We build research robots in small series and sell them through dealers. Laboratories that record training data want a humanoid upper body on a caster stand, led by an operator in a headset: two seven-axis arms with five-finger hands, and a head that pans and tilts.

1. We plan 200 a year. It is a premium product: precision and service matter more than the last saving.
2. Each arm carries 3.5 kg at its tool flange, hand included, when level and stretched. A pinch holds 0.7 kg.
3. The flange reaches at least 0.5 m from the shoulder's centre, moves at 1.5 m/s with the arm stretched, and returns to a recorded point within 0.1 mm.
4. The palm is at most 95 mm wide, so that the hand can use ordinary objects.
5. The head delivers a stereo picture and a depth picture. It can look 30° down wherever it is turned within 80° to each side.
6. The crown is 1.45 to 1.8 m above the floor. The stand fits a 700 mm square. The whole weighs at most 85 kg, and the upper body comes off as one load of at most 25 kg.
7. One person rolls it across a flat floor. At work it stands without rocking. With its arms down, a push of 100 N at shoulder height doesn't tip it.
8. It runs on an outside 48 V DC supply and takes 500 W in ordinary work, indoors at up to 30 °C, for a full working day.
9. It connects by Ethernet. There is an emergency stop on the body and a socket for the operator's stop box. After a stop or a power loss the arms stay where they are.
10. No cable shows on the arms.
11. A dealer can exchange a hand or an arm's drive with hand tools, without soldering or setting the joint's zero again.

The designer's answer:

**What a stretched arm asks of its joints**

1. *Lengths.* I take 259 mm from shoulder to elbow, 204 to the wrist, 85 between the wrist's two axes and 47 to the flange: 595 mm in all. The load alone asks 3.5 × 9.81 × 0.595 = 20.4 N m of the shoulder. With the arm's estimated weight, the joints need:

| Joints | Needed | Rated / peak | Brake × 100 |
|---|---|---|---|
| J1, J2 shoulder | 36 N m | 38 / 56 | 60 |
| J3 twist, J4 elbow | 17 N m | 22 / 37 | 40 |
| J5 to J7 wrist | 5.6 N m | 8.2 / 18 | 15 |

J3 sees the elbow's load when the elbow is bent, and J5 the wrist's.

2. *Gearing.* A planetary gear with 5 arcminutes of play would let the flange move 0.00145 × 595 = 0.9 mm, nine times the repeat target. I choose 100:1 strain wave gears with crossed-roller output bearings. At 180°/s the shoulder gives 38 × 3.14 = 119 W from a 200 W motor. The elbow gives 69 W of 160. The wrist turns at up to 360°/s, but with 70 % left after the gear its 70 W motor holds the rated torque only to about 340°/s.

3. *One drive in three sizes.* Housing, frameless motor, brake, two encoder rings and board are stacked round a hollow shaft. Motor and brake plug into the board, so nothing is soldered. The output's zero is stored in the board.

4. *Forks for the bending joints.* Each barrel lies between two ears. One ear is bolted to the output. The other has a pin that slides in a ball bearing with 0.5 mm of float each way, so the crossed rollers alone locate the link. At J2's peak the screw circle carries 56 / 0.018 = 3.1 kN, shared by six M4 and two 4 mm dowels.

**Cables that turn with the joints**

5. Power, bus and a safety line run through the drives. A jacketed cable 3.2 mm thick, twisted 170° (2.97 rad) over J1's free 132 mm, would shear 1.6 × 2.97 / 132 = 3.6 %. My limit is 1.6 %, that of a 10 mm cable turned 180° in a metre. Loose 1.2 mm cores each turn about their own axis: 0.6 × 2.97 / 132 = 1.35 %. The wrist is the arm's tightest: 1.0 mm cores, 90° and 50 mm give 1.57 %. The neck's 2.8 mm camera cables, also turned 90°, miss the limit: 1.4 × 1.57 / 78 = 2.8 %. They need 138 mm of free length, not 78. The tilt servo's 2.5 mm cable misses it too: it has 54 mm and needs 123. Saddles hold the far ends at J1, J3 and J5.

**A stand that doesn't tip**

6. *Ballast.* The casters stand 480 mm apart. With their wheels swung inward, the tipping line is 240 − 36 = 204 mm from the middle. At 75.1 kg it takes 737 × 0.204 / 1.277 = 118 N at the shoulders to tip it. An aluminium base of the same size would save 27 kg and tip at 75 N, so the 20 mm plate is steel, about 41 kg. With both arms loaded and stretched forward, 81 kg × 9.81 × 0.204 = 162 N m stands against 72.

7. *Column.* A 100 N push at shoulder height brings 118 N m to the column's foot. Both shoulders at peak bring 112 N m over its whole length. A 76.1 × 3.6 tube then moves the shoulders about 0.6 mm. A 48.3 × 3.2 tube has about a fifth of the stiffness and would move them 3 mm, which the cameras would see.

8. *Casters.* Levelling casters roll on their wheels and stand on rubber feet.

**Torso and head**

9. Two 12 mm uprights carry J1. Front and back plates of 4 mm and an 8 mm neck plate close them into a box, 240 × 92 mm in plan. A milled block at the waist takes four M6 and two dowels from each large plate.

10. Two 60 mm fans draw outside air through the computer's fins. An estimated 6 l/s takes up 105 W with a rise of 105 / (0.006 × 1.2 × 1005) = 14.5 K, less whatever leaves through the shells.

11. The neck has two hollow servos of 2 N m. An estimated 1.5 kg of head, with its centre 0.11 m ahead of the tilt axis at 45°, asks 1.6 N m. A dish in the collar makes room for the chin.

**Hands within 82 mm**

12. Fingers stand 20 mm apart, each with a 10 mm screw actuator in the palm. Its 100 N act at least 6 mm from the knuckle, at both ends of the stroke: 0.6 N m. With 2.7 kg hung near the middle joints, each finger needs 6.6 N × 0.033 m = 0.22 N m. A link bends the tip along, and a spring keeps the pins' play on the loaded side. The thumb presses with 7.5 N, against 6.9 N for a 0.7 kg pinch. A 0.4 N m servo swings it.

**Stopping**

13. Two contactors in series cut the arms' supply. The safety line drops the brakes and shuts the motor bridges, so an arm that feeds energy back stops too. Only the reset button starts it again.

**Making**

- Arm links: investment-cast A356, bored and drilled where drives fit. The links are hollow and curved, and milling would cut most of a block away. Left and right arms share every casting.
- Drive housings, covers and cable tubes: turned 6061-T6. Rotor shafts and support pins: turned and ground C45.
- Frame: laser-cut or milled 6061-T6. Stand: S235, with the column welded.
- Chest, belly, back and head shells and the fan shroud: moulded PC-ABS, with draft and leaning shut-offs. Visor: moulded PC with milled windows.
- Side shells, palms, fingers, covers and grilles: sintered PA12, which needs no draft. Pin holes are reamed.
- Coupling links: laser-cut stainless steel. Grip pads: NBR sheet.
- Bought: reducers, motors, brakes, bearings, encoder rings, servos, actuators, cameras, computer, safety parts, casters.

**Assembly and service**

1. Build each drive on the bench: stator, rear bearing, rotor, brake, reducer, tube, board. Test it.
2. Bolt casters and welded column to the base, then the waist adapter.
3. Fit waist plate, front plate, uprights, computer, fans and J1 drives, then the neck plate with cable hanger and collar.
4. Fit belly and chest, the back plate with the electrics, then the flank, lower back and side shells.
5. Build the head, then the arms. Plug each loom before its barrel is closed and slid into its fork.
6. Fit the hands, then the back shell.

To change a drive in a fork, prise off the ear caps, undo the output screws, draw dowels and support pin, and slide the barrel out. J1, J3 and J5 are unbolted once the link on their output is off. The upper body leaves the stand by six M6 under the column's flange.

**Check against the brief**

- Volume: not shown; eight moulds and the castings' dies have to be costed against 200 a year.
- 3.5 kg: not yet shown. With the load's centre at the flange, the shoulder has only 2 N m to spare, 13 % of what the arm's estimated weight asks; the arm's parts have to be weighed first. With the centre 58 mm further out, the shoulder is at its rated torque. Hung in curled fingers, 2.7 kg already takes the wrist to its rating.
- Pinch 0.7 kg: open. 7.5 N is only 9 % above 6.9 N, and the friction in the thumb's pins has still to be worked out; the pads' grip is to be tested.
- Reach: met, 595 mm. Speed: met, 3.14 × 0.595 = 1.87 m/s. Repeat within 0.1 mm: to be tested.
- Palm: met, 82 mm.
- Pictures: met, by a stereo and a depth camera. View: 35° down at any pan is an estimate, to be tested. At the full 45° the chin meets collar or shoulder beyond about 20° of turn, so the controller has to limit that corner; this isn't in the model yet.
- Crown: met, 1,630 mm. Stand: met, 603 mm with the wheels swung out. Mass: met, 75.1 kg. Upper body: met, about 22 kg with the waist adapter.
- Push: met, 118 N, or 112 N if the centre of mass is 10 mm off. Rolling and standing firm: to be tested.
- 48 V: met, by the inlet at the lower back. 500 W and a full day at 30 °C: to be tested.
- Ethernet and both stops: met, by two sockets beside the inlet and a button on the back. Arms held: met at rest by the brakes' torque; how far they run on from full speed is to be tested. The neck has no brakes, so the head may sink.
- Hidden cables: met on the arms; in the hand, the thumb's thin leads can be seen at its root. They need a cover, unless the buyer leaves the hand out of this need, which is still to be asked. The looms need a life test.
- Dealer's exchange: missed for the zero. Only screws clock a drive's housing in its link, and their 0.1 mm of play at J1 moves the flange by 0.1 × 595 / 30.75 = 1.9 mm. Every drive's housing needs a dowel in its link; the rest is to be tested. The tool flange is the hand's own, not a standard one.
- The thumb can touch the palm's edge at the end of its stroke when swung 25 to 50° aside; the controller must keep it out, by a limit still to be set.

design.py (build123d, millimetres) builds the pieces and their assembly, and ends with product, the parts list, where each made piece names the folder of its shop programs. Its other words: bodies: what moves as one, the first standing still; joins: how the copies of a body hold; joints: a tree, each at 0 in the pose drawn; stops: copies that meet at the end of a range; loops: pins that close a linkage; couples: gears, screws, belts and cables; springs: their two ends; cables: drawn only; order: each copy with the way it comes from, and how far; show: about six seconds of the product at work; yearly: how many are made in a year; spec: the ratings, loads, sizes and flows of such a product; drives: what moves each axis; tools: tool points with their payload. Part 1 of 5:

FILE: design.py
"""Humanoid upper body on a caster stand: two seven-axis arms with five-finger hands, and a head that pans and tilts."""
import math
from bisect import bisect
from collections import defaultdict, namedtuple
from functools import cache
from itertools import accumulate, pairwise
from types import SimpleNamespace

from build123d import *


# Stand
BASE_HALF, BASE_THICK, BASE_CORNER, BASE_BREAK = 300, 20, 62, 0.5
SCALLOP_MOUTH, SCALLOP_FLOOR, SCALLOP_AT, SCALLOP_ROUND = 158, 58, 190, 30
CASTER_AT, CASTER_HIGH, CASTER_PLATE, CASTER_HOLES, CASTER_TRAIL, CASTER_FOOT, WHEEL_D, WHEEL_WIDE = 240, 82, 73, 58, 36, 12, 50, 25
BASE_TOP = CASTER_HIGH + BASE_THICK
COLUMN_D, COLUMN_WALL, COLUMN_SOCKET, COLUMN_TOP = 76.1, 3.6, 3, 912
FOOT_D, FOOT_CIRCLE, HEAD_FLANGE_D, HEAD_FLANGE_CIRCLE, FLANGE_THICK = 152, 124, 124, 104, 12
COLUMN_FOOT = BASE_TOP + FLANGE_THICK - COLUMN_SOCKET
COLUMN_LONG = COLUMN_TOP - FLANGE_THICK + COLUMN_SOCKET - COLUMN_FOOT
GUSSET_WIDE, GUSSET_HIGH, GUSSET_TOE, GUSSET_TOP, GUSSET_THICK, GUSSET_TURN = 36, 60, 32, 9, 12, -15
ADAPTER_D, ADAPTER_THICK, ADAPTER_NECK, ADAPTER_HIGH = 142, 24, 82, 37
WAIST_Z, WAIST_D, WAIST_THICK = COLUMN_TOP + ADAPTER_HIGH, 134, 8
WAIST_CIRCLE, WAIST_SPIGOT, WAIST_BORE, COLUMN_SPIGOT, WAIST_BLOCK_WIDE, WAIST_HIGH = 60, 44, 30, 60, 90, 36

# Axes; an arm's sizes are for the left one hanging down: x outward, y back
SHOULDER_X, BODY_Y, SHOULDER_Z = 206, 8, 1277
YOKE_FACE, YOKE_FLOOR, J1_AT = 71, 46, 59
SEAM_3, UPPER_ARM, ELBOW_BACK, SEAM_5, J5_AT, FOREARM, WRIST, FLANGE = 135, 259, 18, 116, 107, 204, 85, 47
FORK_FLOOR, SEAM_GAP = 31, 1
POSE = (9, 20, 26, 56, 0, 0, 0)  # J1 back, J2 out, J3 in, J4 forward, J5, J6, J7
RANGES = ((-170, 170), (-8, 150), (-170, 170), (-45, 110), (-170, 170), (-90, 90), (-90, 90))
TILT_Z, PAN_RANGE, TILT_RANGE = 1397, (-90, 90), (-30, 45)
# The arm's rating stands at its flange, and counts the hand: level and stretched, it asks 36 N m of the shoulder, 17 of the elbow and 5.6 of the wrist. Hung in the curled fingers, 2.7 kg take the wrist to its rated torque
# The hand's own rating is for a pinch: the thumb presses with 7.5 N, so it bears the load alone when it lies below, and the rubber on both sides (friction 0.9) slips only at twice that load
PAYLOAD_KG, PINCH_KG = 3.5, 0.7


def drive_size(**given):
    """A hollow joint drive. Its output face is z = 0, and the depths are measured back from there."""
    j = SimpleNamespace(**given, bearing_wide=4, board_thick=1.6)
    j.cup_from = j.race - 1.5
    j.seal_from = j.cup_from + 1.2
    j.seal_to = j.seal_from + j.seal_wide
    j.spline_end = j.cup_from + j.cup + 1.1
    j.outer_end = j.spline_end - j.spline
    j.plate_end = j.spline_end + 1.5
    j.seat = j.plate_end + 3
    j.front_from = j.spline_end + 1
    j.stator_from = j.plate_end + 1.7
    j.stator_to = j.stator_from + j.stack + 6
    j.wall_from = j.stator_to + 0.5
    j.wall_to = j.wall_from + 3
    j.rear_from = j.wall_from + 1
    j.rear_to = j.rear_from + j.bearing_wide
    j.disc_to = j.wall_to + BRAKE_YOKE + BRAKE_ARMATURE + DISC_SLOT
    j.brake_to = j.wall_to + BRAKE_LONG
    j.tail_to = j.brake_to - OUTPUT_RING - RUNNING_GAP
    j.board_from = j.brake_to + 2
    j.cover_from = j.span - 5.5
    j.grip, j.boss, j.spline_pilot = j.mount_long - 4.7, j.seal_bore + 3, j.teeth + 4
    j.rear_circle, j.brake_circle, j.lead_circle, j.disc = j.board - 7, j.motor - 3.5, j.motor - 5.2, j.motor - 9.6
    return j


# Joint drives. Bearings 6705 and 6702; frameless motors of 50 and 38; input seals G 22x28x4 and G 14x20x3
# Strain wave units with a crossed-roller output bearing: short-cup gear sets of sizes 20, 17 and 14, in slim rings made to order for the joint; teeth and rollers are left out
# No cup is shorter than the catalogue's flat set (14, 12.5 and 11), whose repeated peak the drive keeps under. "rated" is what the motor gives through the gear at 70%;
# it lies at or under the gear's limit for average torque, taken by the cup's length between the flat and the standard set (34 to 49, 27 to 39 and 7.7 to 11 N m)
# Slim holding brakes of the catalogue's length: yoke with coil and springs, armature, the disc's slot and an end plate. They lift 0.15 against 46, 43 and 16 N of spring
BRAKE_LONG, BRAKE_YOKE, BRAKE_ARMATURE, DISC_SLOT, BRAKE_LIFT, BRAKE_NOTCH = 14, 8, 1.5, 1.5, 0.15, 6.8
RUNNING_GAP, WASHER_ROOM, PIN_FLOAT, OUTPUT_RING, HUB_TEETH = 0.8, 0.8, 0.5, 0.9, 8  # along a drive's axis, and the teeth of its brake's hub
LEAD_PITCH, LEAD_PIN, LEAD_POST, SOCKET_HIGH, SOCKET_MOUTH = 2.54, 0.64, (8.5, 2.5), 8.5, 1.3  # motor and brake plug into sockets for 0.64 square pins under the board
LARGE = dict(family="large", shaft=25, bearing=32, rotor_seat=27.5, shaft_end=24, shaft_bore=19, seal=22, seal_bore=28, seal_wide=4, tube=18, tube_bore=15, motor=50, air_gap=34.4, housing=55, board=54,
             motor_lead=102, screw=3, mount_long=30, out_screw=4, cable=3)
SMALL = dict(family="small", shaft=15, bearing=21, rotor_seat=17, shaft_end=14.5, shaft_bore=12, seal=14, seal_bore=20, seal_wide=3, tube=11, tube_bore=9, motor=38, air_gap=24, housing=41, board=40,
             motor_lead=90, screw=2.5, mount_long=25, out_screw=3, cable=2.5)
SIZE_20 = drive_size(size=20, od=68, circle=61.5, bore=56, ring=48, out_circle=36, race=9.5, cup=19, spline=8, teeth=51, stack=14, span=82, ear=11, out_grip=6.8, out_long=14, out_tap=8, cap=60, dome=4.5,
                     rated=38, peak=56, speed=180, watts=200, brake=0.6, brake_d=55, brake_watts=10, **LARGE)
SIZE_17 = drive_size(size=17, od=58, circle=52.5, bore=47, ring=40, out_circle=29, race=8.5, cup=13, spline=6.5, teeth=43.5, stack=16, span=77, ear=6.5, out_grip=4.7, out_long=10, out_tap=6.5, cap=54, dome=3,
                     rated=22, peak=37, speed=180, watts=160, brake=0.4, brake_d=46, brake_watts=10, **SMALL)
SIZE_14 = drive_size(size=14, od=52, circle=46.5, bore=42, ring=35, out_circle=24, race=8, cup=13.5, spline=5.5, teeth=35.5, stack=7, span=68, ear=6, out_grip=4.2, out_long=8, out_tap=5, cap=52, dome=3,
                     rated=8.2, peak=18, speed=360, watts=70, brake=0.15, brake_d=40, brake_watts=6, **SMALL)
ARM_DRIVES, RATIO = (SIZE_20, SIZE_20, SIZE_17, SIZE_17, SIZE_14, SIZE_14, SIZE_14), 100
SLIP, PRESS, SEAT, BOND, LEAD_IN = 0.03, 0.02, 0.015, 0.05, 0.3  # fits, on the diameter; SEAT: an N7 bearing seat
DOWEL, DOWEL_OVER, DOWEL_LONG, DOWEL_IN, DOWEL_SLOT, PLUG = 4, 0.01, 10, 4, 4.6, (22, 6.5, 5.5)  # an output's pull dowel, and the in-line plug of an arm's cable, which passes the 9 tube
PAD, GROOVE_WIDE, GROOVE_DEEP, TUNNEL_WIDE, WINDOW_WIDE, PLUG_BAY = 0.4, 7, 3.3, 9, 14, 104  # a fork's ear inside, and the cable's ways; the bay is in degrees
HUB_D, HUB_LONG, HUB_SCREW_TURN, HUB_SCREW_AT = 48, 24, 24, (9, 19)
# A loom that crosses a joint is of loose cores. Each twists about its own axis, along a straight free stretch of 132 at J1, 146 at J3 and 111 at J5, whose far end is tied to a saddle
ARM_CORE, FOREARM_CORE, SAFE_CORE, LOOM_BEND, LOOM_COLLAR = 1.2, 1, 0.6, 6, 4  # over the insulation: 0.5 mm2 down to the elbow's board, 0.34 mm2 beyond it, and the safe line
SHOULDER_TIE_X, ELBOW_TIE_AT, FOREARM_TIE_AT, SLACK_LEAN = 16, 221, 46.5, 8  # on the axes of J1, J3 and J5; a saddle leans, so that the slack bows to its free side
SADDLE, SADDLE_BRIDGE, TIE_STRAP, TIE_HEAD, TIE_PLAY = (7, 4), 2, (2.5, 1), (4.5, 3.5), 0.6

# Links, as rows: z, half width, front, back, fullness (2 is an ellipse), shift outward
YOKE = [(YOKE_FACE, 43, -43, 43, 2, 0), (64, 43, -45, 45, 2.1, 0), (52, 42, -51.5, 51.5, 2.6, 0), (38, 40, -55.5, 55.5, 3.6, 0), (20, 38, -56, 56, 4.6, 0), (0, 37.5, -56, 56, 5, 0)]
UPPER = [(0, 40.5, -50, 50, 4.5, 0), (-20, 39.5, -47, 47, 3.7, 0.5), (-45, 35.5, -39, 39, 2.5, 2.5), (-70, 34.5, -35.5, 35.5, 2.2, 2), (-SEAM_3 + SEAM_GAP / 2, 33.5, -33.5, 33.5, 2, 0)]
UPPER_ROOM = [(-22, 33, -36, 36, 3, 0.5), (-45, 32, -35, 35, 2.5, 2.5), (-70, 31, -32, 32, 2.2, 2), (-90, 30.5, -31, 31, 2.1, 1.5), (-99, 25, -25, 25, 2, 0.5)]
ELBOW = [(-SEAM_3 - SEAM_GAP / 2, 33.5, -33.5, 33.5, 2, 0), (-160, 32, -32, 35.5, 2.1, 0), (-185, 30, -24, 40, 2.4, 0), (-210, 29.5, -15, 44, 2.9, 0), (-234, 32.5, -12.5, 47.5, 3.8, 0), (-UPPER_ARM, 34.5, -14, 50, 5, 0)]
ELBOW_ROOM = [(-163, 24, -25, 27, 2.1, 0), (-174, 27.5, -25, 34.5, 2.2, 0), (-190, 26.5, -19, 37.5, 2.4, 0), (-210, 26, -12, 40.5, 2.9, 0), (-240, 27, -9, 44, 3.6, 0)]
ELBOW_COVER = [(-20, -160.5), (-11, -185), (-5, -210), (-6, -240)]  # its rim, seen from the side
ELBOW_COVER_SCREWS = [(21, -20.5, -167), (24, -9.5, -234)]
ELBOW_COVER_THREADS = [(8.5, "tap through"), (5.5, "tap")]  # the upper ones run through their bosses, the lower ones end short of J4's seat
FORE = [(0, 47.5, -30.5, 30.5, 7, 0), (-25, 48, -31.5, 31.5, 5.6, 0), (-55, 46, -34, 33, 3.5, 0), (-85, 39.5, -33.5, 32.5, 2.5, 0), (-SEAM_5 + SEAM_GAP / 2, 31, -31, 31, 2, 0)]
FORE_ROOM = [(-28, 37, -28.5, 28.5, 4, 0), (-55, 36.9, -28.4, 28.4, 3.3, 0), (-85, 34.5, -28.3, 28.3, 2.5, 0), (-J5_AT + SIZE_14.out_grip, 29, -27, 27, 2.2, 0)]
FORE_MOUTH, FORE_BACK_WALL = [(36, -30), (33, -60), (23, -87), (0, -100)], 34
INSET_FROM, INSET_TO, INSET_SCREWS, INSET_SCREW_TURN = 47, 101.5, [(38, -20, -58), (30, -21.5, -84)], 60
FORK = [(FOREARM - SEAM_5 - SEAM_GAP / 2, 31, -31, 31, 2, 0), (70, 30, -30.5, 30.5, 2.1, 0), (50, 33, -31.5, 31.5, 2.8, 0), (30, 40.5, -32.5, 32.5, 4.8, 0), (15, 42.5, -31.5, 31.5, 6.4, 0), (0, 42.5, -30.5, 30.5, 7, 0)]
FORK_ROOM = [(63, 26, -26, 26, 2.2, 0), (50, 29.5, -28, 28, 2.8, 0), (FORK_FLOOR + 3, 31, -28.5, 28.5, 3.8, 0)]
CROSS = [(0, 31.5, -29.8, 29.8, 5, 0), (-20, 30.5, -28.5, 28.5, 4.2, 0), (-WRIST / 2, 27.3, -27.3, 27.3, 3.2, 0), (20 - WRIST, 28.5, -30.5, 30.5, 4.2, 0), (-WRIST, 29.8, -31.5, 31.5, 5, 0)]
CROSS_ROOM = [(-16, 26, -23, 23, 3.6, 0), (-WRIST / 2, 24, -24, 24, 3.2, 0), (16 - WRIST, 23, -26, 26, 3.6, 0)]
HAND_FORK = [(0, 30.5, -42.5, 42.5, 7, 0), (-16, 31, -42.5, 42.5, 6, 0), (-30, 31.5, -40.5, 40.5, 3.6, 0), (-40, 31, -36, 36, 2.5, 0), (-FLANGE, 30.3, -30.3, 30.3, 2, 0)]
ELBOW_BARREL, WRIST_BARREL, SKIN_HOLE_AT = 63, 57, 123
TOOL_D, TOOL_CIRCLE, TOOL_PILOT, TOOL_POCKET, BUTTON_AT, CAMERA_HOLES = 60, 50, 40, 9, 38.5, (6, 29, 37)
CAMERA_SEATS, SPOT_FACE = (41, 36.2), (3.5, 3)  # the lower holes lie on a slope, and start in spot faces

# Torso, as rows: z, front, half width of the middle panel, half width, front and back of the flank, back, corner
CHEST = [(1350, -26, 50, 80, -4, 22, 40, 5), (1343, -58, 56, 104, -16, 34, 62, 7), (1333, -82, 60, 120, -31, 46, 84, 9), (1320, -98, 63, 129, -44, 58, 100, 10), (1304, -107, 66, 132, -53, 65, 108, 10),
         (1270, -113, 70, 133, -62, 70, 114, 10), (1180, -125, 78, 131, -66, 72, 116, 10), (1120, -125, 80, 128, -66, 70, 114, 10), (1066, -122, 80, 125, -64, 66, 110, 10)]
BELLY = [(1178, -120, 76, 126, -62, 66, 110, 10), (1136, -121, 65, 125, -62, 66, 110, 10), (1095, -117, 59, 124, -62, 65, 109, 10), (1066, -112, 56, 121, -61, 64, 107, 10), (1040, -107, 54, 107, -59, 62, 102, 10),
         (1010, -101, 52, 96, -57, 60, 96, 10), (974, -95, 50, 88, -54, 58, 89, 10), (WAIST_Z + WAIST_THICK + 0.5, -80, 44, 78, -46, 52, 78, 8)]
SHELL_WALL, SHELL_GAP, HIP_Z, DRAFT, FLANK_BOW = 2.5, 0.4, CHEST[-1][0], 0.02, 1.2  # the moulded shells part at BODY_Y; the draft is a slope
SHUT_OFF, SHELL_ROUND = 0.055, SHELL_WALL / 2  # the edges of a notch, along which cavity and core shut on each other, lean by 3 degrees
BROW = [(80, 1171), (108, 1098), (122, 1080), (140, 1071)]  # lower edge of the chest, seen from the front
SIDE_FROM, SIDE_FRONT, SIDE_BACK, SHOULDER_RING = 114, -59, 64, 90
FLANK, FLANK_FROM = [(-44, 900), (-44, 940), (-50, 1000), (-53, 1048), (-52, HIP_Z), (56, HIP_Z), (52, 940), (52, 900)], 67
CHEST_SLOTS, BELLY_SLOTS, SLOT_PITCH, SLOT_HIGH, SLOT_BEVEL = (1234, 4, 112), (1143, 3, 98), 13, 6, 1.2  # first z, count, length
MIC_SLOT, INTAKE, LIGHT_BAR = (1038, 40, 5), (968, 80, 10), (1164, 80, 10)  # z, length, height
VENTS = [[(107, 1226), (113, 1234), (120, 1234), (120, 1207), (106, 1197)], [(106, 1193), (120, 1203), (120, 1167), (105, 1157)], [(105, 1153), (120, 1163), (120, 1124), (116, 1122), (105, 1143)]]
VENT_FRAME = [(104.5, 1227, 6), (112, 1236.5, 3), (122, 1236.5, 3), (122, 1121.5, 3), (115, 1119, 3), (102.5, 1142.5, 8)]
GRILLE_TOPS, GRILLE_Y, GRILLE_LONG, GRILLE_PITCH, GRILLE_SLITS, GRILLE_FRAME, SUNK = (1205, 1164, 1123), -45, 20, 5, 5, (24, 27, 2), 1  # SUNK: how deep the vents' and the grilles' frames lie
AIR_SLIT, FINE_SLIT = 4.2, 1.2
SIDE_SCREWS, SIDE_PAD, EYE_X, EYE_Z = (1210, 1088), (32, 1308), 104, 1346
COLLAR_HALF, COLLAR_FRONT, COLLAR_BACK = 63, -92, 58
COLLAR = [(1355, 45, -26, 52, 2.3, 0), (1348, 49, -33, 54, 2.4, 0), (1338, 52, -39, 55, 2.5, 0), (1324, 54, -43, 55, 2.6, 0)]
COLLAR_RIB = [(-28, 1347), (-36, 1347, 2), (-47, 1330), (-47, 1320), (-28, 1320)]  # seen from the side
# Frame and electronics
FRAME_HALF, FRAME_DEEP, PLATE_THICK, PLATE_TOP, PLATE_KNEE = 120, 84, 4, 1255, 1082
UPRIGHT_THICK, UPRIGHT_TOP, UPRIGHT_SCREWS, NECK_PLATE_THICK = 12, 1315, (1097, 1170, 1240), 8
FRAME_FRONT, FRAME_BACK, NECK_Z = BODY_Y - FRAME_DEEP / 2, BODY_Y + FRAME_DEEP / 2, UPRIGHT_TOP + NECK_PLATE_THICK
WAIST_SCREWS, WAIST_SCREW_Z, WAIST_DOWELS, WAIST_DOWEL_Z, PLATE_FOOT = (-39, -27, 27, 39), WAIST_Z + 19, (-33, 33), WAIST_Z + 30, WAIST_Z + 10
WAIST_DOWEL, WAIST_DOWEL_SLOT = 5, 7
CHEST_BOSSES, BELLY_BOSSES, SPACER, INSERT = [(90, 1243), (90, 1164)], [(70, 1066), (34, 1000)], 50, (4, 5.7)
BACK_BOSSES, LOWER_BACK_BOSSES, FLANK_SCREWS, EARTH_SCREW = [(80, 1243), (80, 1092)], [(56, 1053), (40, 990)], [(55, 1008), (72, 1042)], (0, 990)
COMPUTER_Z, CAN_PORT, VESA, FAN_X, FAN_Z, FAN, FAN_HOLES = 1118, -12, 75, 33, 1216, 60, 50
COMPUTER, FIN_DEEP, FIN_GAP, FIN_PITCH = (116, 110, 40), 14, 6, 8
SHROUD_HALF, SHROUD_WALL, SHROUD_GAP, SHROUD_TOP, BAFFLE_THICK, BAFFLE_WINDOW, SHROUD_EARS, EAR_WIDE = 65.5, 2.2, 0.6, 1249, 2, (104, 20), [(71, 1080), (71, 1240)], 10
SHROUD_ROUND = BAFFLE_THICK / 2
POWER_BOARD, POWER_BOARD_Z, STANDOFF, FUSE_PEG = (120, 90), 1160, 10, (4.9, -26.25)
CONVERTER_Z, CONTACTOR_Z, RESISTOR_Z, SOCKET_Z, SOCKET_PITCH, SOCKET_Y, STOP_Z, STOP_Y, PANEL_HOLE = 1210, (1140, 1180), 1070, 1020, 32, 90, 1280, 106, 22.5
RELAY, RELAY_Z, RELAY_FEET, SWITCH_X = (112, 76, 12.5), 1158, 62, 45
LIGHT_BOARD, LIGHT_HOLES = (72, 14), 64
HANGER, HANGER_THICK, HANGER_SPIGOT, HANGER_PLAY, NECK_HOLE = (86, 17), 3, 6, 0.5, 14

# Neck and head
SERVO_D, SERVO_LONG, SERVO_CIRCLE, SERVO_BORE = 44, 31, 34, 10
POST_D, POST_TOP, STEM, STEM_HIGH, BLADE = 46, 1366, (22, 24), 8.5, 8
POST_WAY_LEAN = 22  # the head's cables rise through the pan axis, and leave the post beside its blade
NECK_WIDE, NECK_DEEP, NECK_TOP, NECK_COVER_TOP, NECK_WALL = 76, 56, 1546, 1470, 3
HEAD = [(1630, 9, -36, -14, 2.2, 0), (1626, 33, -69, 8, 2.3, 0), (1615, 56, -96, 32, 2.6, 0), (1597, 69, -115, 48, 3, 0), (1572, 73, -124, 58, 3.2, 0), (1545, 73, -126, 61, 3.2, 0), (1515, 71, -121, 57, 2.9, 0),
        (1488, 67, -116, 40, 2.8, 0), (1458, 61, -109, 27, 2.8, 0), (1434, 53, -102, 16, 2.8, 0), (1416, 41, -95, -8, 2.8, 0), (1405, 25, -78, -32, 2.6, 0)]
VISOR_EDGE = [(-130, 1414), (-88, 1418), (-88, 1459), (-94, 1510), (-108, 1545), (-102, 1574), (-84, 1596), (-48, 1609), (-10, 1613), (22, 1617), (50, 1640)]  # seen from the side
CHIN_EDGE = [(-130, 1404), (-88, 1419)]  # behind the light guide the edge starts more steeply, so that the head shells end bluntly under the chin
JAW_LINE = [(-72, 1410), (-62, 1452), (-62, 1497), (-40, 1506), (-22, 1486)]
VISOR_TILT, CROWN_PANEL, SCOOP, LIP_WIDE, LIP_HIGH = 42, (-56, 46, 66, 14), 18, 1.6, 1  # the visor leaves its mould forward and up
LIP_PLAY = 0.4  # between a printed and painted rim and its milled window
HEAD_KNEE = 22  # so far from the middle, the head shells' front edge leans as a shut-off does
VISOR_CREASE = (1499, 3, 0.6)  # under the stereo camera: z, height, depth
EJECTOR_SLEEVES = [(24, -90, 1596), (-24, -90, 1596), (0, -97, 1462)]
LIGHT_LINE, GUIDE_DEEP, HEAD_WALL, EAR_Y, EAR_Z, EAR_D, EAR_X, EAR_DISC = 3, 4, 2.2, -10, 1532, 70, 73.5, 58
GUIDE_LAND = [(50, -26), (52, -12), (47, 2), (38, 12), (24, 19), (8, 19)]  # seen from above: over the crown the light guide ends inside in a land 1 high
DEPTH_CAMERA, STEREO_CAMERA, LENSES, CAMERA_Y = (1571, 100, 22), (1520, 84, 22), 65, -84  # z, length, height
BRACKET_WIDE, BRACKET_THICK, BRACKET_FOOT, BRACKET_SHELF, BRACKET_TOP = 70, 2, 1470, 1497, 1582

# Hand, from the J7 axis: x is its back, -y the left thumb's side
WRIST_RING, WRIST_BORE, WRIST_END, WRIST_SCREW_AT, PALM_ROOT, PALM_RIM = 38, 30, 68, 61, 70, 3
STUB_LONG, STUB_BORE, STUB_CIRCLE, STUB_GRIP = 14.5, 12, 22, 5
PALM = [(-PALM_ROOT, 18.3, -20.5, 20, 2.2, 0), (-78, 17.5, -28, 26, 2.8, -1), (-95, 17, -36, 34, 3.8, -2), (-110, 16.8, -39.3, 38.6, 4.6, -1.8), (-125, 16.3, -40.3, 40, 5, -1.3), (-140, 15, -41, 40.8, 5.2, -0.3), (-156, 13, -41, 41, 5, 1)]
PALM_SPLIT, PALM_END, PALM_WALL, PALM_SCREWS, KNUCKLE_NOTCH, KNUCKLE_DELL, THUMB_SEAMS = 2, 150.5, 2, (88, 138), 11, (118, 28, 0.7), (12, 42)  # a dell between two knuckles: where it starts, its diameter and depth
KNUCKLE_BEAM, PALM_RIBS, RIB_WIDE, RAIL_FROM, THUMB_PIVOT, BOSS_ROOM = 9, (-20, 0), 7, 35, (4, 12), 7.2
KNUCKLE_X, KNUCKLE, FINGER_WIDE, FINGER_INSIDE, FINGER_PLAY, PIN = -2, 160, 14, 9.8, 0.3, 2
KNURL, KNURL_LONG, KNURL_PASS = 0.08, 1.5, 2.4  # a pin's head: how far it bites, its length, and a hole that it passes
FINGERS = {"index": (-30, "short", "long"), "middle": (-10, "long", "long"), "ring": (10, "long", "long"), "little": (30, "short", "short")}
PHALANX, FINGERTIP = {"short": 27, "long": 33, "thumb": 60}, {"short": 36, "long": 47}
ROD_PIN, LINK_ROOT, LINK_TIP, ACTUATOR, ACTUATOR_D, LINK_THICK, LINK_WIDE = (6, 4.2), (-4.5, 1.5), (3.8, 2.6), 50, 10, 1.5, {"short": 2.2, "long": 2.2, "thumb": 3.6}
STROKES, THUMB_ANCHOR = {"Finger": (0, 8.4), "Thumb": (-3.2, 2.8)}, (5.6, -0.4)
# A return spring lies beside each coupling link, and holds every pin against the side that a grip loads: 1.7 to 4.7 N in a finger; 3.2 to 8.7 N in the thumb, and 2.5 N more that are wound in. y: beside the middle; x: of its anchor
Digit = namedtuple("Digit", "link_y spring_y slot eye anchor_x wire coils free fitted")
DIGITS = {"Finger": Digit(-1.5, 1.1, 2.8, 4.6, 2.6, 0.4, 22, 14, 17), "Thumb": Digit(6, -5.3, 7, 3.5, -3.6, 0.5, 18, 14, 17.5)}
SPRING_D, LINK_PLAY, FINGER_ROOM = 3.2, 0.2, (-4.6, 5.5)  # the room for link and spring, between a finger's pad and its back
GRIP_PAD, GRIP_PAD_AT, GRIP_PAD_SUNK = (14, 7, 1.5), 12, 0.9  # a rubber pad on each tip, so far from its end
THUMB_AT, THUMB_TURN, THUMB_OUT, THUMB_LEAN, THUMB_INSIDE, THUMB_SWING, THUMB_ASIDE = (-9, -20, -88), 210, 24, 20, 17.8, (-25, 50), 25
METACARPAL = [(7, 7, -10.5, 10.5, 3, 1), (0, 9.5, -11.5, 11.5, 3.6, 2), (-20, 11.5, -12, 12, 3.6, 2.5), (-45, 10.5, -11.5, 11.5, 4, 2.6), (-60, 8.5, -11, 11, 4.4, 1.5), (-65, 5.5, -10.8, 10.8, 4.4, 0.5)]
THUMB_ARCH = -6.5, (6.5, -1, 5)  # the thumb's back ends at its root where it is still 0.9 thick
THUMB_TIP = [(-7.5, 7.5, -9.5, 9.5, 3.2, -0.5), (-18, 7.5, -9, 9, 2.8, -5), (-27, 6, -7.5, 7.5, 2.5, -11), (-31, 2.5, -4, 4, 2.2, -14.5)]


# ---------------------------------------------------------------- Features

PITCH = {2: 0.4, 2.5: 0.45, 3: 0.5, 4: 0.7, 5: 0.8, 6: 1, 8: 1.25}
CLEAR = {2: 2.4, 2.5: 2.9, 3: 3.4, 4: 4.5, 5: 5.5, 6: 6.6, 8: 9}
X, Y, Z = Vector(1, 0, 0), Vector(0, 1, 0), Vector(0, 0, 1)
# kind: "through", "blind", "tap", "tap through", "ream" or "ream through"; bore: a counterbore (diameter, height) over "at"; sink: a countersink's diameter
Drilling = namedtuple("Drilling", "at along d depth kind bore sink", defaults=("through", None, 0))


def frame(at=(0, 0, 0), x=X, z=Z):
    return Plane(at, x_dir=x, z_dir=z).location


def point(place, *at):
    return (place * Location(Vector(*at))).position


def way(place, *direction):
    return point(place, *direction) - place.position


def polar(diameter, angle, z=0.0):
    return Vector(diameter / 2 * math.cos(math.radians(angle)), diameter / 2 * math.sin(math.radians(angle)), z)


def moved(place, holes):
    return [h._replace(at=point(place, h.at), along=way(place, h.along)) for h in holes]


def rod(d, length, at=(0, 0, 0), along=Z):
    return Solid.make_cylinder(d / 2, length, Plane(at, z_dir=along))


def block(x0, x1, y0, y1, z0, z1):
    return Solid.make_box(abs(x1 - x0), abs(y1 - y0), abs(z1 - z0), Plane((min(x0, x1), min(y0, y1), min(z0, z1))))


def outline(points, plane=Plane.XY):
    """A face through corners (u, v) or (u, v, radius)."""
    face = Face(Wire.make_polygon([p[:2] for p in points]))
    for p in points:
        if len(p) > 2:
            face = face.fillet_2d(p[2], [face.vertices().sort_by_distance(p[:2])[0]])
    return plane * face


def prism(points, axis, start, end):
    """An outline drawn out along "x" (its corners are y, z), "y" (x, z) or "z" (x, y)."""
    plane, along = {"x": (Plane.YZ, X), "y": (Plane.XZ, Y), "z": (Plane.XY, Z)}[axis]
    return Solid.extrude(outline(points, plane).translate(along * start), along * (end - start))


def oblong(u, v, long, high, corner=None):
    corner = corner or min(long, high) / 2 - 0.1
    return [(u + a * long / 2, v + b * high / 2, corner) for a, b in ((-1, -1), (1, -1), (1, 1), (-1, 1))]


def broken(profile):
    """A turned profile of (diameter, z) or (diameter, z, chamfer), as corners (radius, z)."""
    corners, out = [Vector(p[0] / 2, p[1]) for p in profile], []
    for k, p in enumerate(profile):
        here, beside = corners[k], (corners[k - 1], corners[(k + 1) % len(corners)])
        out += [here + (other - here).normalized() * p[2] for other in beside] if len(p) > 2 else [here]
    return [(round(p.X, 4), round(p.Y, 4)) for p in out]


def half_section(profile):
    return outline(broken(profile), Plane.XZ)


def turned(profile):
    return Solid.revolve(half_section(profile), 360, Axis.Z)


def ring(inside, outside, z0, z1):
    return [(inside, z0), (outside, z0), (outside, z1), (inside, z1)]


def drilled_depth(hole):
    return hole.depth + {"tap": 2 * PITCH.get(hole.d, 1), "ream": 0.6}.get(hole.kind, 0)


def cutter(hole):
    through = 0.2 * ("through" in hole.kind)
    top = [(0, hole.bore[1]), (hole.bore[0], hole.bore[1]), (hole.bore[0], 0), (hole.d, 0)] if hole.bore else [(0, 0.2), (hole.d, 0.2)]
    if hole.sink:
        top = [(0, 0), (hole.sink, 0), (hole.d, (hole.d - hole.sink) / 2)]
    core = {"tap": hole.d - PITCH.get(hole.d, 1), "ream": hole.d - 0.2}.get(hole.kind)
    end = [(core, -hole.depth), (core, -drilled_depth(hole)), (0, -drilled_depth(hole))] if core else [(0, -hole.depth - through)]
    return Plane(hole.at, z_dir=-Vector(hole.along)).location * turned([*top, (hole.d, -hole.depth - through), *end])


def drill(holes):
    add([cutter(h) for h in holes], mode=Mode.SUBTRACT)


def cut(*shapes):
    for shape in shapes:
        add(shape, mode=Mode.SUBTRACT)


def keep(shape):
    add(shape, mode=Mode.INTERSECT)


def turned_piece(profile, holes=()):
    with BuildPart() as piece:
        revolve(half_section(profile), Axis.Z)
        if holes:
            drill(holes)
    return piece.part


def even(rows, count):
    """Rows at even steps, on curves that pass through the given ones and never overshoot them."""
    steps = [math.hypot(b[0] - a[0], max(abs(v - u) for u, v in zip(a[1:], b[1:]))) for a, b in zip(rows, rows[1:])]
    rates = [[(v - u) / h for u, v in zip(a, b)] for a, b, h in zip(rows, rows[1:], steps)]
    slopes = [rates[0], *([2 * p * q / (p + q) if p * q > 0 else 0 for p, q in zip(a, b)] for a, b in zip(rates, rates[1:])), rates[-1]]
    out = []
    for i in range(count):
        s, k = i * sum(steps) / (count - 1), 0
        while k < len(steps) - 1 and s > steps[k]:
            s, k = s - steps[k], k + 1
        t, h = s / steps[k], steps[k]
        out.append([(1 + 2 * t) * (1 - t) ** 2 * a + t * (1 - t) ** 2 * h * p + t * t * (3 - 2 * t) * b + t * t * (t - 1) * h * q for a, b, p, q in zip(rows[k], rows[k + 1], slopes[k], slopes[k + 1])])
    return out


def oval(z, half, front, back, full, shift, count=28):
    """A section between an ellipse and a rectangle."""
    power = lambda v: math.copysign(abs(v) ** (2 / full), v)
    fine = [(power(math.sin(k * math.tau / 800)), power(math.cos(k * math.tau / 800))) for k in range(801)]
    run = [0, *accumulate(math.dist(a, b) for a, b in zip(fine, fine[1:]))]
    spots = [(bisect(run, s := run[-1] * (k + 0.5) / count) - 1, s) for k in range(count)]
    unit = [[a + (b - a) * (s - run[i]) / (run[i + 1] - run[i]) for a, b in zip(fine[i], fine[i + 1])] for i, s in spots]
    points = [(shift + half * u, (front + back) / 2 + (back - front) / 2 * v, z) for u, v in unit]
    return Wire([Edge.make_spline(points, periodic=True, parameters=list(range(count + 1)))])


def flowing(rows, count=22):
    return Solid.make_loft([oval(*row) for row in even(rows, count)])


def round_end(row, radius, about, sign, tip):
    """Rows that close a link over radius, as a barrel about "x" or "y" that keeps the share "tip" of its length."""
    z, half, front, back, full, shift = row
    mid, deep, out = (front + back) / 2, (back - front) / 2, []
    for f in (0.1, 0.3, 0.5, 0.7, 0.87, 0.97):
        slow = 1 - (1 - tip) * ((1 - f) / 0.9) ** 3
        fx, fy = (slow, f) if about == "x" else (f, slow)
        out.append((z + sign * radius * math.sqrt(1 - f * f), half * fx, mid - deep * fy, mid + deep * fy, full, shift))
    return out if sign > 0 else out[::-1]


def within(rows, wall, inward, ends=(-1, -1)):
    """The rows of the room behind a wall. inward: how each column moves; ends: 1 closes the top or bottom, -1 leaves it open."""
    out = []
    for k, row in enumerate(rows):
        a, b = rows[max(k - 1, 0)], rows[min(k + 1, len(rows) - 1)]
        end = ends[0] if k == 0 else ends[1] if k == len(rows) - 1 else 0
        lean = lambda i: 0.5 if end > 0 else math.hypot(1, (b[i] - a[i]) / (b[0] - a[0]))
        z = row[0] + (wall if end > 0 else -0.5 * bool(end)) * (-1 if k == 0 else 1)
        out.append((z, *(row[i] + wall * share * lean(i) for i, share in enumerate(inward, 1))))
    return out


OVAL_INWARD, FACET_INWARD = (-1, 1, -1, 0, 0), (1, -0.4, -1, 0.4, -0.4, -1, -0.2)


# ---------------------------------------------------------------- Standard parts

CAP_HEAD = {2: (3.8, 1.5), 2.5: (4.5, 2), 3: (5.5, 2.5), 4: (7, 3), 6: (10, 5), 8: (13, 6)}
BUTTON_HEAD = {2.5: (4.7, 1.4, 1.5), 3: (5.7, 1.65, 2), 4: (7.6, 2.2, 2.5), 6: (10.5, 3.3, 4)}
SUNK_HEAD = {3: (6.72, 2), 4: (8.96, 2.5)}
PAN_HEAD = {2.2: (4.2, 1.83, 1.5), 2.9: (5.5, 2.41, 2)}


def make_screw(name):
    """ISO 4762, ISO 7380, ISO 10642 or a tapping screw: the head bears on z = 0."""
    standard, size = name.split()
    d, length = map(float, size.lstrip("M").split("x"))
    tip = [(d, 0.8 * d - length), (0.2 * d, -length), (0, -length)] if standard == "TAPPING" else [(d, -length, 0.1 * d), (0, -length)]
    if standard == "ISO4762":
        (head, key), top = CAP_HEAD[d], d
        crown = [(head, top, 0.1 * d), (head, 0), (d, 0)]
    elif standard == "ISO10642":
        (head, key), top = SUNK_HEAD[d], 0
        crown = [(head, 0), (d, (d - head) / 2)]
    else:
        head, top, key = (PAN_HEAD if standard == "TAPPING" else BUTTON_HEAD)[d]
        crown = [(0.5 * head, top), (0.9 * head, 0.45 * top), (head, 0.15 * top), (head, 0), (d, 0)]
    with BuildPart() as screw:
        revolve(half_section([(0, top), *crown, *tip]), Axis.Z)
        with BuildSketch(Plane.XY.offset(top)):
            RegularPolygon(key / 2, 6, major_radius=False)
        extrude(amount=-0.42 * d, mode=Mode.SUBTRACT)
    return screw.part


def make_pin(d, length):
    return turned_piece([(0, 0), (d, 0, d / 10), (d, length, d / 10), (0, length)])


def make_hinge_pin(length):
    """Its ground shank runs in reamed holes. The knurled head goes in last, and bites only in the wall that holds it; drawn smooth"""
    shank, head = PIN - SLIP, PIN + KNURL
    return turned_piece([(0, 0), (shank, 0, 0.2), (shank, length - KNURL_LONG), (head, length - KNURL_LONG), (head, length, 0.2), (0, length)])


def make_pull_dowel():
    """DIN 7979 D, ground to m6; a puller screws into its head."""
    d = DOWEL + DOWEL_OVER
    return turned_piece([(0, 0), (d, 0, 0.4), (d, DOWEL_LONG, 0.2), (0, DOWEL_LONG)], [Drilling(Z * DOWEL_LONG, -Z, 2.5, 5, "blind")])


def make_inline_plug():
    """Plug and socket, mated and latched, as one piece"""
    long, wide, high = PLUG
    with BuildPart() as plug:
        add(prism(oblong(0, high / 2, wide, high, 1.2), "x", -long / 2, long / 2))
        cut(block(-0.2, 0.2, -wide, wide, high - 0.5, high), block(1, 7, -1, 1, high - 0.6, high))
    return plug.part


def make_cable_tie():
    """Drawn tight round a loom's collar and a saddle's bridge, with its tail cut off. The loom runs along x, through the origin."""
    (wide, thick), (head, head_high), half, floor = TIE_STRAP, TIE_HEAD, SADDLE[1] / 2, -LOOM_COLLAR / 2 - SADDLE_BRIDGE
    loop = lambda t: [(-half - t, floor - t, t + 0.1), (half + t, floor - t, t + 0.1), *((side * (half + t), LOOM_COLLAR / 2 + t, half + t - 0.1) for side in (1, -1))]
    with BuildPart() as tie:
        add([prism(loop(thick), "x", -wide / 2, wide / 2), block(-head / 2, head / 2, half + thick / 2, half + thick / 2 + head_high, floor, floor + head)])
        cut(prism(loop(0), "x", -wide, wide))
    return tie.part


def tie_saddle(place, reach):
    """A post under a loom, with an eye for its cable tie; it ends "reach" below the loom's middle."""
    (long, wide), bridge, eye = SADDLE, -LOOM_COLLAR / 2 - SADDLE_BRIDGE, (TIE_STRAP[0] + TIE_PLAY) / 2
    return place * block(-long / 2, long / 2, -wide / 2, wide / 2, -LOOM_COLLAR / 2, -reach).cut(block(-eye, eye, -wide, wide, bridge, bridge - TIE_STRAP[1] - TIE_PLAY))


# ---------------------------------------------------------------- Stand

CASTERS = [(-1, -1), (1, -1), (1, 1), (-1, 1)]
CASTER_SCREWS = [Drilling(Vector(a, b, 0) * CASTER_HOLES / 2 + Z * (CASTER_HIGH - 3), Z, CLEAR[6], 3) for a, b in CASTERS]
FOOT_ANGLES = [GUSSET_TURN + 22.5 + 45 * k for k in range(8)]
FOOT_SCREWS = [Drilling(polar(FOOT_CIRCLE, a, 0), Z, CLEAR[8], BASE_THICK) for a in FOOT_ANGLES]
BASE_TAPS = [Drilling(Vector(a * CASTER_AT + h.at.X, b * CASTER_AT + h.at.Y, 0), Z, 6, 12, "tap") for a, b in CASTERS for h in CASTER_SCREWS]
HEAD_FLANGE_SCREWS = [Drilling(polar(HEAD_FLANGE_CIRCLE, 60 * k, 6.5), Z, CLEAR[6], FLANGE_THICK - 6.5, bore=(11, 6.5)) for k in range(6)]


def base_outline():
    quarter = [(-SCALLOP_MOUTH, -BASE_HALF, SCALLOP_ROUND), (-SCALLOP_FLOOR, -SCALLOP_AT, SCALLOP_ROUND), (SCALLOP_FLOOR, -SCALLOP_AT, SCALLOP_ROUND), (SCALLOP_MOUTH, -BASE_HALF, SCALLOP_ROUND), (BASE_HALF, -BASE_HALF, BASE_CORNER)]
    return outline([(c * x - s * y, s * x + c * y, r) for c, s in ((1, 0), (0, 1), (-1, 0), (0, -1)) for x, y, r in quarter])


def make_base_plate():
    with BuildPart() as plate:
        extrude(base_outline(), BASE_THICK, dir=Z)
        chamfer([edge for face in plate.faces().filter_by(Axis.Z) for edge in face.edges()], BASE_BREAK)
        drill(FOOT_SCREWS + BASE_TAPS)
    return plate.part


def make_caster_plate():
    with BuildPart() as plate:
        extrude(outline(oblong(0, 0, CASTER_PLATE, CASTER_PLATE, 8), Plane.XY.offset(CASTER_HIGH)), 3, dir=-Z)
        revolve(half_section([(0, 79), (54, 79), (54, 74), (14, 74), (14, 68), (24, 68), (24, 65), (0, 65)]), Axis.Z)
        drill(CASTER_SCREWS)
    return plate.part


def make_caster_body():
    """The wheel trails toward -y; the levelling foot stands ahead of the swivel."""
    axle = lambda d, wide: rod(d, wide, (-wide / 2, -CASTER_TRAIL, WHEEL_D / 2), X)
    with BuildPart() as body:
        revolve(half_section([(0, 74), (44, 74, 2), (52, 62), (52, 53), (0, 53)]), Axis.Z)
        add(Pos(0, CASTER_FOOT, 0) * turned([(0, 39), (62, 39, 1.5), (62, 22, 1.5), (0, 22)]))
        add(prism([(-4, 70), (-28, 67), (-52, 60, 4), (-50, 30), (-26, 20), (-4, 24)], "x", -18, 18))
        add([axle(26, 48), prism([(14, 70), (40, 64), (40, 36), (46, 36), (46, 23), (34, 23), (34, 53), (14, 53)], "x", -10, 10)])
        cut(rod(53, 14, (0, CASTER_FOOT, 39)) & block(-40, 40, -10, 34, 0, 80), axle(WHEEL_D + 3, WHEEL_WIDE + 1))
        cut(turned([(0, 74), (14.2, 74), (14.2, 68), (24.4, 68), (24.4, 64.8), (0, 64.8)]))
        add(axle(10, 44))
    return body.part


def make_caster_wheel():
    with BuildPart() as wheel:
        revolve(half_section(ring(10.1, WHEEL_D, -WHEEL_WIDE / 2, WHEEL_WIDE / 2)), Axis.Z)
        fillet(wheel.edges().filter_by(GeomType.CIRCLE).group_by(SortBy.RADIUS)[-1], 4)
    return wheel.part


def make_caster_dial():
    with BuildPart() as dial:
        with BuildSketch(Plane.XY.offset(39)):
            with Locations((0, CASTER_FOOT)):
                Circle(20.5)
                Ellipse(26.3, 19)
                with Locations((-30, 0), (30, 0)):
                    Circle(6, mode=Mode.SUBTRACT)
        extrude(amount=13)
    return dial.part


def make_caster_foot():
    return turned_piece([(0, 22), (42, 22), (44, 12, 2), (0, 12)])


FOOT_PROFILE = [(COLUMN_SPIGOT, 0), (FOOT_D, 0, 0.5), (FOOT_D, FLANGE_THICK, 1.5), (COLUMN_D + 0.4, FLANGE_THICK, 0.5), (COLUMN_D + 0.4, FLANGE_THICK - COLUMN_SOCKET), (COLUMN_SPIGOT, FLANGE_THICK - COLUMN_SOCKET)]
FOOT_TAPS = [Drilling(polar(FOOT_CIRCLE, a, 0), Z, 8, FLANGE_THICK, "tap through") for a in FOOT_ANGLES]  # tapped through

HEAD_FLANGE_PROFILE = [(WAIST_SPIGOT, COLUMN_SOCKET), (COLUMN_D + 0.4, COLUMN_SOCKET), (COLUMN_D + 0.4, 0, 0.5), (HEAD_FLANGE_D, 0, 1), (HEAD_FLANGE_D, FLANGE_THICK, 0.5),
                       (COLUMN_SPIGOT - 0.06, FLANGE_THICK), (COLUMN_SPIGOT - 0.06, FLANGE_THICK + 3, 0.5), (WAIST_SPIGOT, FLANGE_THICK + 3, 0.5)]
ADAPTER_PROFILE = [(WAIST_BORE, 4, 0.5), (COLUMN_SPIGOT, 4), (COLUMN_SPIGOT, 0, 0.5), (ADAPTER_D, 0, 1), (ADAPTER_D, ADAPTER_THICK, 1), (ADAPTER_NECK, ADAPTER_THICK), (ADAPTER_NECK, ADAPTER_HIGH, 0.5),
                   (WAIST_SPIGOT - 0.05, ADAPTER_HIGH), (WAIST_SPIGOT - 0.05, ADAPTER_HIGH + 4, 0.5), (WAIST_BORE, ADAPTER_HIGH + 4, 0.5)]
ADAPTER_TAPS = [*(Drilling(polar(HEAD_FLANGE_CIRCLE, 60 * k, 0), Z, 6, 13, "tap") for k in range(6)), *(Drilling(polar(WAIST_CIRCLE, 60 * k, ADAPTER_HIGH), -Z, 6, 13, "tap") for k in range(6))]
GUSSET = [(0, 5), (5, 0), (GUSSET_WIDE, 0), (GUSSET_WIDE, GUSSET_TOE), (GUSSET_TOP, GUSSET_HIGH), (0, GUSSET_HIGH)]


def make_column_foot():
    return turned_piece(FOOT_PROFILE, FOOT_TAPS)


def make_column():
    return turned_piece(ring(COLUMN_D - 2 * COLUMN_WALL, COLUMN_D, 0, COLUMN_LONG))


def make_gusset():
    with BuildPart() as gusset:
        extrude(outline(GUSSET), GUSSET_THICK, dir=Z)
    return gusset.part


def make_column_flange():
    return turned_piece(HEAD_FLANGE_PROFILE, HEAD_FLANGE_SCREWS)


def make_waist_adapter():
    return turned_piece(ADAPTER_PROFILE, ADAPTER_TAPS)


# ---------------------------------------------------------------- Joint drives

BOLT_ANGLES = [22.5 + 45 * k for k in range(8)]
TIE_ANGLES = BOLT_ANGLES[::4]  # two short screws hold the drive together, six long ones hold it in its link
MOUNT_ANGLES = [a for a in BOLT_ANGLES if a not in TIE_ANGLES]
OUTPUT_ANGLES, DOWEL_ANGLES, REAR_ANGLES, BRAKE_ANGLES, BRAKE_LEAD = [30 + 60 * k for k in range(6)], (120, 300), (60, 180, 300), (30, 150, 270), 245


def bolt_holes(j, top, depth, angles=BOLT_ANGLES):
    return [Drilling(polar(j.circle, a, -top), -Z, CLEAR[j.screw] - 0.2, depth) for a in angles]


def output_taps(j):
    return [Drilling(polar(j.out_circle, a), -Z, j.out_screw, j.out_tap, "blind") for a in OUTPUT_ANGLES]


def roller_track(d, z, size, play=0.0):
    return [(d + play, z + size), (d + play - 2 * size, z), (d + play, z - size)]


def make_output_inner_ring(j):
    """The flexspline's boss is sunk in its back. The dowel that clocks a link lies in a radial slot; a fork's second dowel centres it in a round hole.
    Every hole leaves 2 mm of steel under the raceway."""
    with BuildPart() as inner:
        revolve(half_section([(j.tube, -1.7), (j.tube + 5, -1.7), (j.tube + 5, 0), (j.ring, 0, LEAD_IN), *roller_track(j.ring, 2.4 - j.race, 1.6), (j.ring, -j.race), (j.boss, -j.race), (j.boss, -j.cup_from), (j.tube, -j.cup_from)]), Axis.Z)
        drill([*output_taps(j), Drilling(polar(j.out_circle, DOWEL_ANGLES[1]), -Z, DOWEL + SLIP, DOWEL_IN + 0.4, "blind")])
        with BuildSketch():
            with PolarLocations(j.out_circle / 2, 1, DOWEL_ANGLES[0]):
                SlotOverall(DOWEL_SLOT, DOWEL + SLIP)
        extrude(amount=-DOWEL_IN - 0.4, mode=Mode.SUBTRACT)
    return inner.part


def make_output_outer_ring(j):
    """With its crossed rollers; the bolts' heads stand on the step."""
    land, step, cup = j.circle - CAP_HEAD[j.screw][0] - 0.6, j.grip - j.seat, j.teeth + 2
    profile = [(j.ring + 3, -3.5), (j.ring + 3, -1.5), (land, -1.5), (land, step), (j.od - 0.1, step, LEAD_IN), (j.od - 0.1, -j.outer_end), (cup, -j.outer_end), (cup, -j.race - 0.3),
               (j.ring + 0.3, -j.race - 0.3), *roller_track(j.ring, 2.4 - j.race, 1.6, 0.3)[::-1], (j.ring + 0.3, -3.5)]
    return turned_piece(profile, bolt_holes(j, -step, j.outer_end + step))


def make_output_seal(j):
    return turned_piece([(j.ring + 3, -1.6), (j.ring + 3, -3.5), (j.ring + 1.2, -3.5), (j.ring, -2.8), (j.ring, -2.3), (j.ring + 1.2, -1.6)])


def make_input_seal(j):
    """It sits in the flexspline's boss and runs on the rotor shaft's nose, so that no grease creeps along the cable tube to the brake and the board."""
    front, back = -j.seal_from, -j.seal_to
    return turned_piece([(j.seal_bore, front), (j.seal_bore, back), (j.seal + 1.2, back), (j.seal, back + 0.6), (j.seal, back + 1.1), (j.seal + 1.6, back + 1.8), (j.seal + 1.6, front)])


def make_circular_spline(j):
    profile = [(j.teeth + 0.3, -j.outer_end), (j.od - 0.1, -j.outer_end), (j.od - 0.1, -j.spline_end), (j.spline_pilot, -j.spline_end), (j.spline_pilot, 1 - j.spline_end), (j.teeth + 0.3, 1 - j.spline_end)]
    return turned_piece(profile, bolt_holes(j, j.outer_end, j.spline))


def make_flexspline(j):
    floor, rim = -j.race - 0.9, -j.cup_from - j.cup
    return turned_piece([(j.tube + 0.6, -j.cup_from), (j.boss, -j.cup_from), (j.boss, floor), (j.teeth, floor), (j.teeth, rim), (j.teeth - 1.2, rim), (j.teeth - 1.2, floor - 0.6), (j.boss, floor - 0.6),
                         (j.boss, -j.seal_to), (j.seal_bore, -j.seal_to), (j.seal_bore, -j.seal_from), (j.tube + 0.6, -j.seal_from)])


def make_wave_generator(j):
    return turned_piece(ring(j.shaft_end, j.teeth - 1.5, -j.outer_end - 0.3, -j.cup_from - j.cup))


def bearing_plate_profile(j):
    """The front bearing floats in H7; a wave washer behind the lip pushes the rotor back against the rear bearing."""
    hub, floor, pilot = -j.front_from - j.bearing_wide, WASHER_ROOM - j.front_from, -j.plate_end - 1.2
    return [(j.bearing - 2, 0.8 - j.spline_end), (j.spline_pilot - SLIP, 0.8 - j.spline_end, LEAD_IN), (j.spline_pilot - SLIP, -j.spline_end), (j.od - 0.1, -j.spline_end), (j.od - 0.1, -j.plate_end), (j.motor - SLIP, -j.plate_end),
            (j.motor - SLIP, pilot, LEAD_IN), (j.bearing + 3, pilot), (j.bearing + 3, hub), (j.bearing, hub, LEAD_IN), (j.bearing, floor), (j.bearing - 2, floor)]


def bearing_plate_holes(j):
    return bolt_holes(j, j.spline_end, j.plate_end - j.spline_end)


def make_bearing_plate(j):
    return turned_piece(bearing_plate_profile(j), bearing_plate_holes(j))


def motor_housing_profile(j):
    """The rear bearing locates the rotor both ways: it lies between this lip and the brake, which it pilots."""
    stack_end = 3 - j.stator_to
    return [(j.motor, -j.plate_end, LEAD_IN), (j.od - SLIP, -j.plate_end), (j.od - SLIP, -j.seat, LEAD_IN), (j.housing, -j.seat), (j.housing, -j.wall_to, 0.5), (j.bearing, -j.wall_to, LEAD_IN), (j.bearing, -j.rear_from),
            (j.bearing - 2, -j.rear_from), (j.bearing - 2, -j.wall_from), (j.motor - 1.4, -j.wall_from), (j.motor - 1.4, stack_end), (j.motor, stack_end)]


def motor_housing_holes(j):
    flange, wall = j.seat - j.plate_end, j.wall_to - j.wall_from
    return [*bolt_holes(j, j.plate_end, flange, MOUNT_ANGLES), *(Drilling(polar(j.circle, a, -j.plate_end), -Z, j.screw, flange, "tap through") for a in TIE_ANGLES),
            *(Drilling(polar(j.brake_circle, a, -j.wall_from), -Z, 2, wall, "tap through") for a in BRAKE_ANGLES)]


def lead_place(j, angle):
    """Where a row of plug pins stands: x points outward, and the row lies along y."""
    return Rot(0, 0, angle) * Pos(j.lead_circle / 2, 0, 0)


def lead_pins(j, angle, count):
    return [point(lead_place(j, angle), 0, (k - (count - 1) / 2) * LEAD_PITCH, 0) for k in range(count)]


def post_section(j, z, play=0.0):
    with BuildSketch(mode=Mode.PRIVATE) as section:
        SlotOverall(LEAD_POST[0] + play, LEAD_POST[1] + play, rotation=90)
    return lead_place(j, j.motor_lead) * Pos(0, 0, z) * section.face()


def lead_window(j):
    """The stator's post passes it, and is clocked by it."""
    return post_section(j, -j.wall_to, 0.5)


def make_motor_housing(j):
    with BuildPart() as housing:
        revolve(half_section(motor_housing_profile(j)), Axis.Z)
        drill(motor_housing_holes(j))
        extrude(lead_window(j), j.wall_to - j.wall_from, dir=Z, mode=Mode.SUBTRACT)
    return housing.part


def plug_pins(j, angle, count, foot):
    """From depth "foot" they reach 6 into the board's socket; drawn only into its mouth"""
    half = LEAD_PIN / 2
    return [Pos(p) * Rot(0, 0, angle) * block(-half, half, -half, half, -foot, SOCKET_HIGH - SOCKET_MOUTH - j.board_from) for p in lead_pins(j, angle, count)]


def make_stator(j):
    """The stack, with the winding's heads on both ends. The three phases end in the pins of a moulded post, onto which the drive board plugs."""
    front, rear, bore, head, post_to = -j.stator_from, -j.stator_to, j.air_gap + 0.4, j.motor - 2, j.brake_to - BRAKE_NOTCH
    with BuildPart() as stator:
        revolve(half_section([(bore + 1, front, 0.6), (head, front, 1), (head, front - 3), (j.motor - BOND, front - 3), (j.motor - BOND, rear + 3), (head, rear + 3), (head, rear, 1), (bore + 1, rear, 0.6),
                              (bore + 1, rear + 3), (bore, rear + 3), (bore, front - 3), (bore + 1, front - 3)]), Axis.Z)
        extrude(post_section(j, -post_to), post_to - j.stator_to + 1.5, dir=Z)
        add(plug_pins(j, j.motor_lead, 3, post_to))
    return stator.part


def make_rotor(j):
    return turned_piece(ring(j.rotor_seat + BOND, j.air_gap - 0.4, -j.stator_from - 2, 2 - j.stator_to))


def rotor_shaft_profile(j, stock=0.0):
    """Input seal, wave generator, front bearing, magnets and their collar, rear bearing, brake hub and encoder ring."""
    track, end, journal, collar = j.seal + stock, j.shaft_end + PRESS + stock, j.shaft + stock, j.rotor_seat + 2
    nose, cam_from, cam_to, front, tail = -j.seal_from - RUNNING_GAP, -j.outer_end - 0.3, -j.cup_from - j.cup, -j.front_from - j.bearing_wide, -j.tail_to
    return [(j.shaft_bore, nose), (track, nose, LEAD_IN), (track, cam_from + 0.5), (end, cam_from), (end, cam_to), (journal, cam_to), (journal, front), (j.rotor_seat, front, 0.2), (j.rotor_seat, 2 - j.stator_to),
            (collar, 2 - j.stator_to), (collar, 1 - j.stator_to), (j.rotor_seat, 1 - j.stator_to), (j.rotor_seat, -j.rear_from), (journal, -j.rear_from), (journal, 0.2 - j.rear_to), (end, 0.2 - j.rear_to),
            (end, tail, LEAD_IN), (j.shaft_bore, tail)]


def make_rotor_shaft(j):
    return turned_piece(rotor_shaft_profile(j))


def ball_track(j, play):
    middle = (j.shaft + j.bearing) / 2
    return [(middle + play, j.bearing_wide), *roller_track(middle, j.bearing_wide / 2, 0.7, play), (middle + play, 0)]


def make_bearing_inner_ring(j):
    return turned_piece([(j.shaft, 0, 0.2), (j.shaft, j.bearing_wide, 0.2), *ball_track(j, -0.1)])


def make_bearing_outer_ring(j):
    return turned_piece([(j.bearing, 0, 0.2), (j.bearing, j.bearing_wide, 0.2), *ball_track(j, 0.1)])


def make_wave_washer(j):
    """Drawn flat, at its fitted height"""
    return turned_piece(ring(j.bearing - 2.4, j.bearing - 0.2, 0, WASHER_ROOM))


def brake_screws(j):
    return [Drilling(polar(j.brake_circle, a, BRAKE_NOTCH - j.brake_to), Z, 2.2, BRAKE_LONG - BRAKE_NOTCH) for a in BRAKE_ANGLES]


def board_taps(j):
    return [Drilling(polar(j.rear_circle, a, -j.board_from), Z, 2, 4.5, "blind") for a in REAR_ANGLES]


def make_brake_coil(j):
    """Yoke, armature and end plate, drawn lifted. The rim is notched for its screws, its own two plug pins and the stator's post; the encoder rings lie in the end plate's bore, and three posts carry the drive board."""
    bore, slot, rings, floor = j.shaft + 4, DISC_SLOT - j.disc_to, j.shaft + 10, BRAKE_NOTCH - j.brake_to
    notch = lambda angle, inner, wide, z: Rot(0, 0, angle) * prism(oblong(inner + 10, 0, 20, wide, 0.3), "z", -j.brake_to, z)
    inner = j.lead_circle / 2 - 1.5
    with BuildPart() as brake:
        revolve(half_section([(bore, -j.rear_to), (j.bearing + SLIP, -j.rear_to), (j.bearing + SLIP, -j.wall_to, LEAD_IN), (j.brake_d, -j.wall_to), (j.brake_d, -j.brake_to), (rings, -j.brake_to),
                              (rings, -j.disc_to), (j.disc + 0.6, -j.disc_to), (j.disc + 0.6, slot), (bore, slot)]), Axis.Z)
        cut(*(notch(a, j.brake_circle / 2 - 2.2, 4.4, floor) for a in BRAKE_ANGLES), notch(BRAKE_LEAD, inner, 2 * LEAD_PITCH + 1.2, floor), notch(j.motor_lead, inner, LEAD_POST[0] + 0.5, -j.wall_to))
        add([rod(4.4, j.board_from - j.brake_to, h.at) for h in board_taps(j)] + plug_pins(j, BRAKE_LEAD, 2, -floor))
        drill(brake_screws(j) + board_taps(j))
    return brake.part


def hub_spline(j, play=0.0):
    with BuildSketch() as spline:
        Circle(j.shaft / 2 + 0.75 + play)
        with PolarLocations(j.shaft / 2 + 0.75, HUB_TEETH):
            Rectangle(1.4 + 2 * play, 3 + 2 * play)
    return spline.sketch


def make_brake_hub(j):
    """Pressed on the shaft against the rear bearing's inner ring; the disc slides on its teeth."""
    with BuildPart() as hub:
        extrude(Pos(0, 0, -j.disc_to) * hub_spline(j), j.disc_to - j.rear_to - 0.5)
        add(rod(j.shaft + 2.4, 0.5, (0, 0, -j.rear_to), -Z))
        cut(rod(j.shaft_end, j.span, along=-Z))
    return hub.part


def make_brake_disc(j):
    with BuildPart() as disc:
        add(rod(j.disc, DISC_SLOT - BRAKE_LIFT, (0, 0, BRAKE_LIFT / 2 - j.disc_to)))
        extrude(Pos(0, 0, -j.disc_to) * hub_spline(j, 0.05), 2, mode=Mode.SUBTRACT)
    return disc.part


def make_motor_encoder_ring(j):
    """A magnet with the motor's number of poles, in a steel cup whose inner wall screens the output's ring and chip; drawn as one piece"""
    back, face = -j.disc_to - RUNNING_GAP, -j.brake_to
    return turned_piece([(j.shaft_end, -j.disc_to), (j.shaft + 3, -j.disc_to), (j.shaft + 3, back), (j.shaft + 9, back), (j.shaft + 9, face), (j.shaft + 4, face), (j.shaft + 4, -j.tail_to), (j.shaft_end, -j.tail_to)])


def make_output_encoder_ring(j):
    """Bonded at any angle: on the bench its zero is taken at the output's dowel hole, and stored in the drive board with a table of what is left of the motor ring's field."""
    return turned_piece(ring(j.tube - 0.5 + BOND, j.shaft + 2, OUTPUT_RING - j.brake_to, -j.brake_to))


def cable_tube_profile(j):
    """It turns with the output, shields the cable and brings the output's angle to the board."""
    end = -j.brake_to
    return [(j.tube_bore, -0.2, 1.2), (j.tube + 4.6, -0.2), (j.tube + 4.6, -1.7), (j.tube - BOND, -1.7), (j.tube - BOND, end + OUTPUT_RING), (j.tube - 0.5, end + OUTPUT_RING), (j.tube - 0.5, end), (j.tube_bore, end, 0.2)]


def make_cable_tube(j):
    return turned_piece(cable_tube_profile(j))
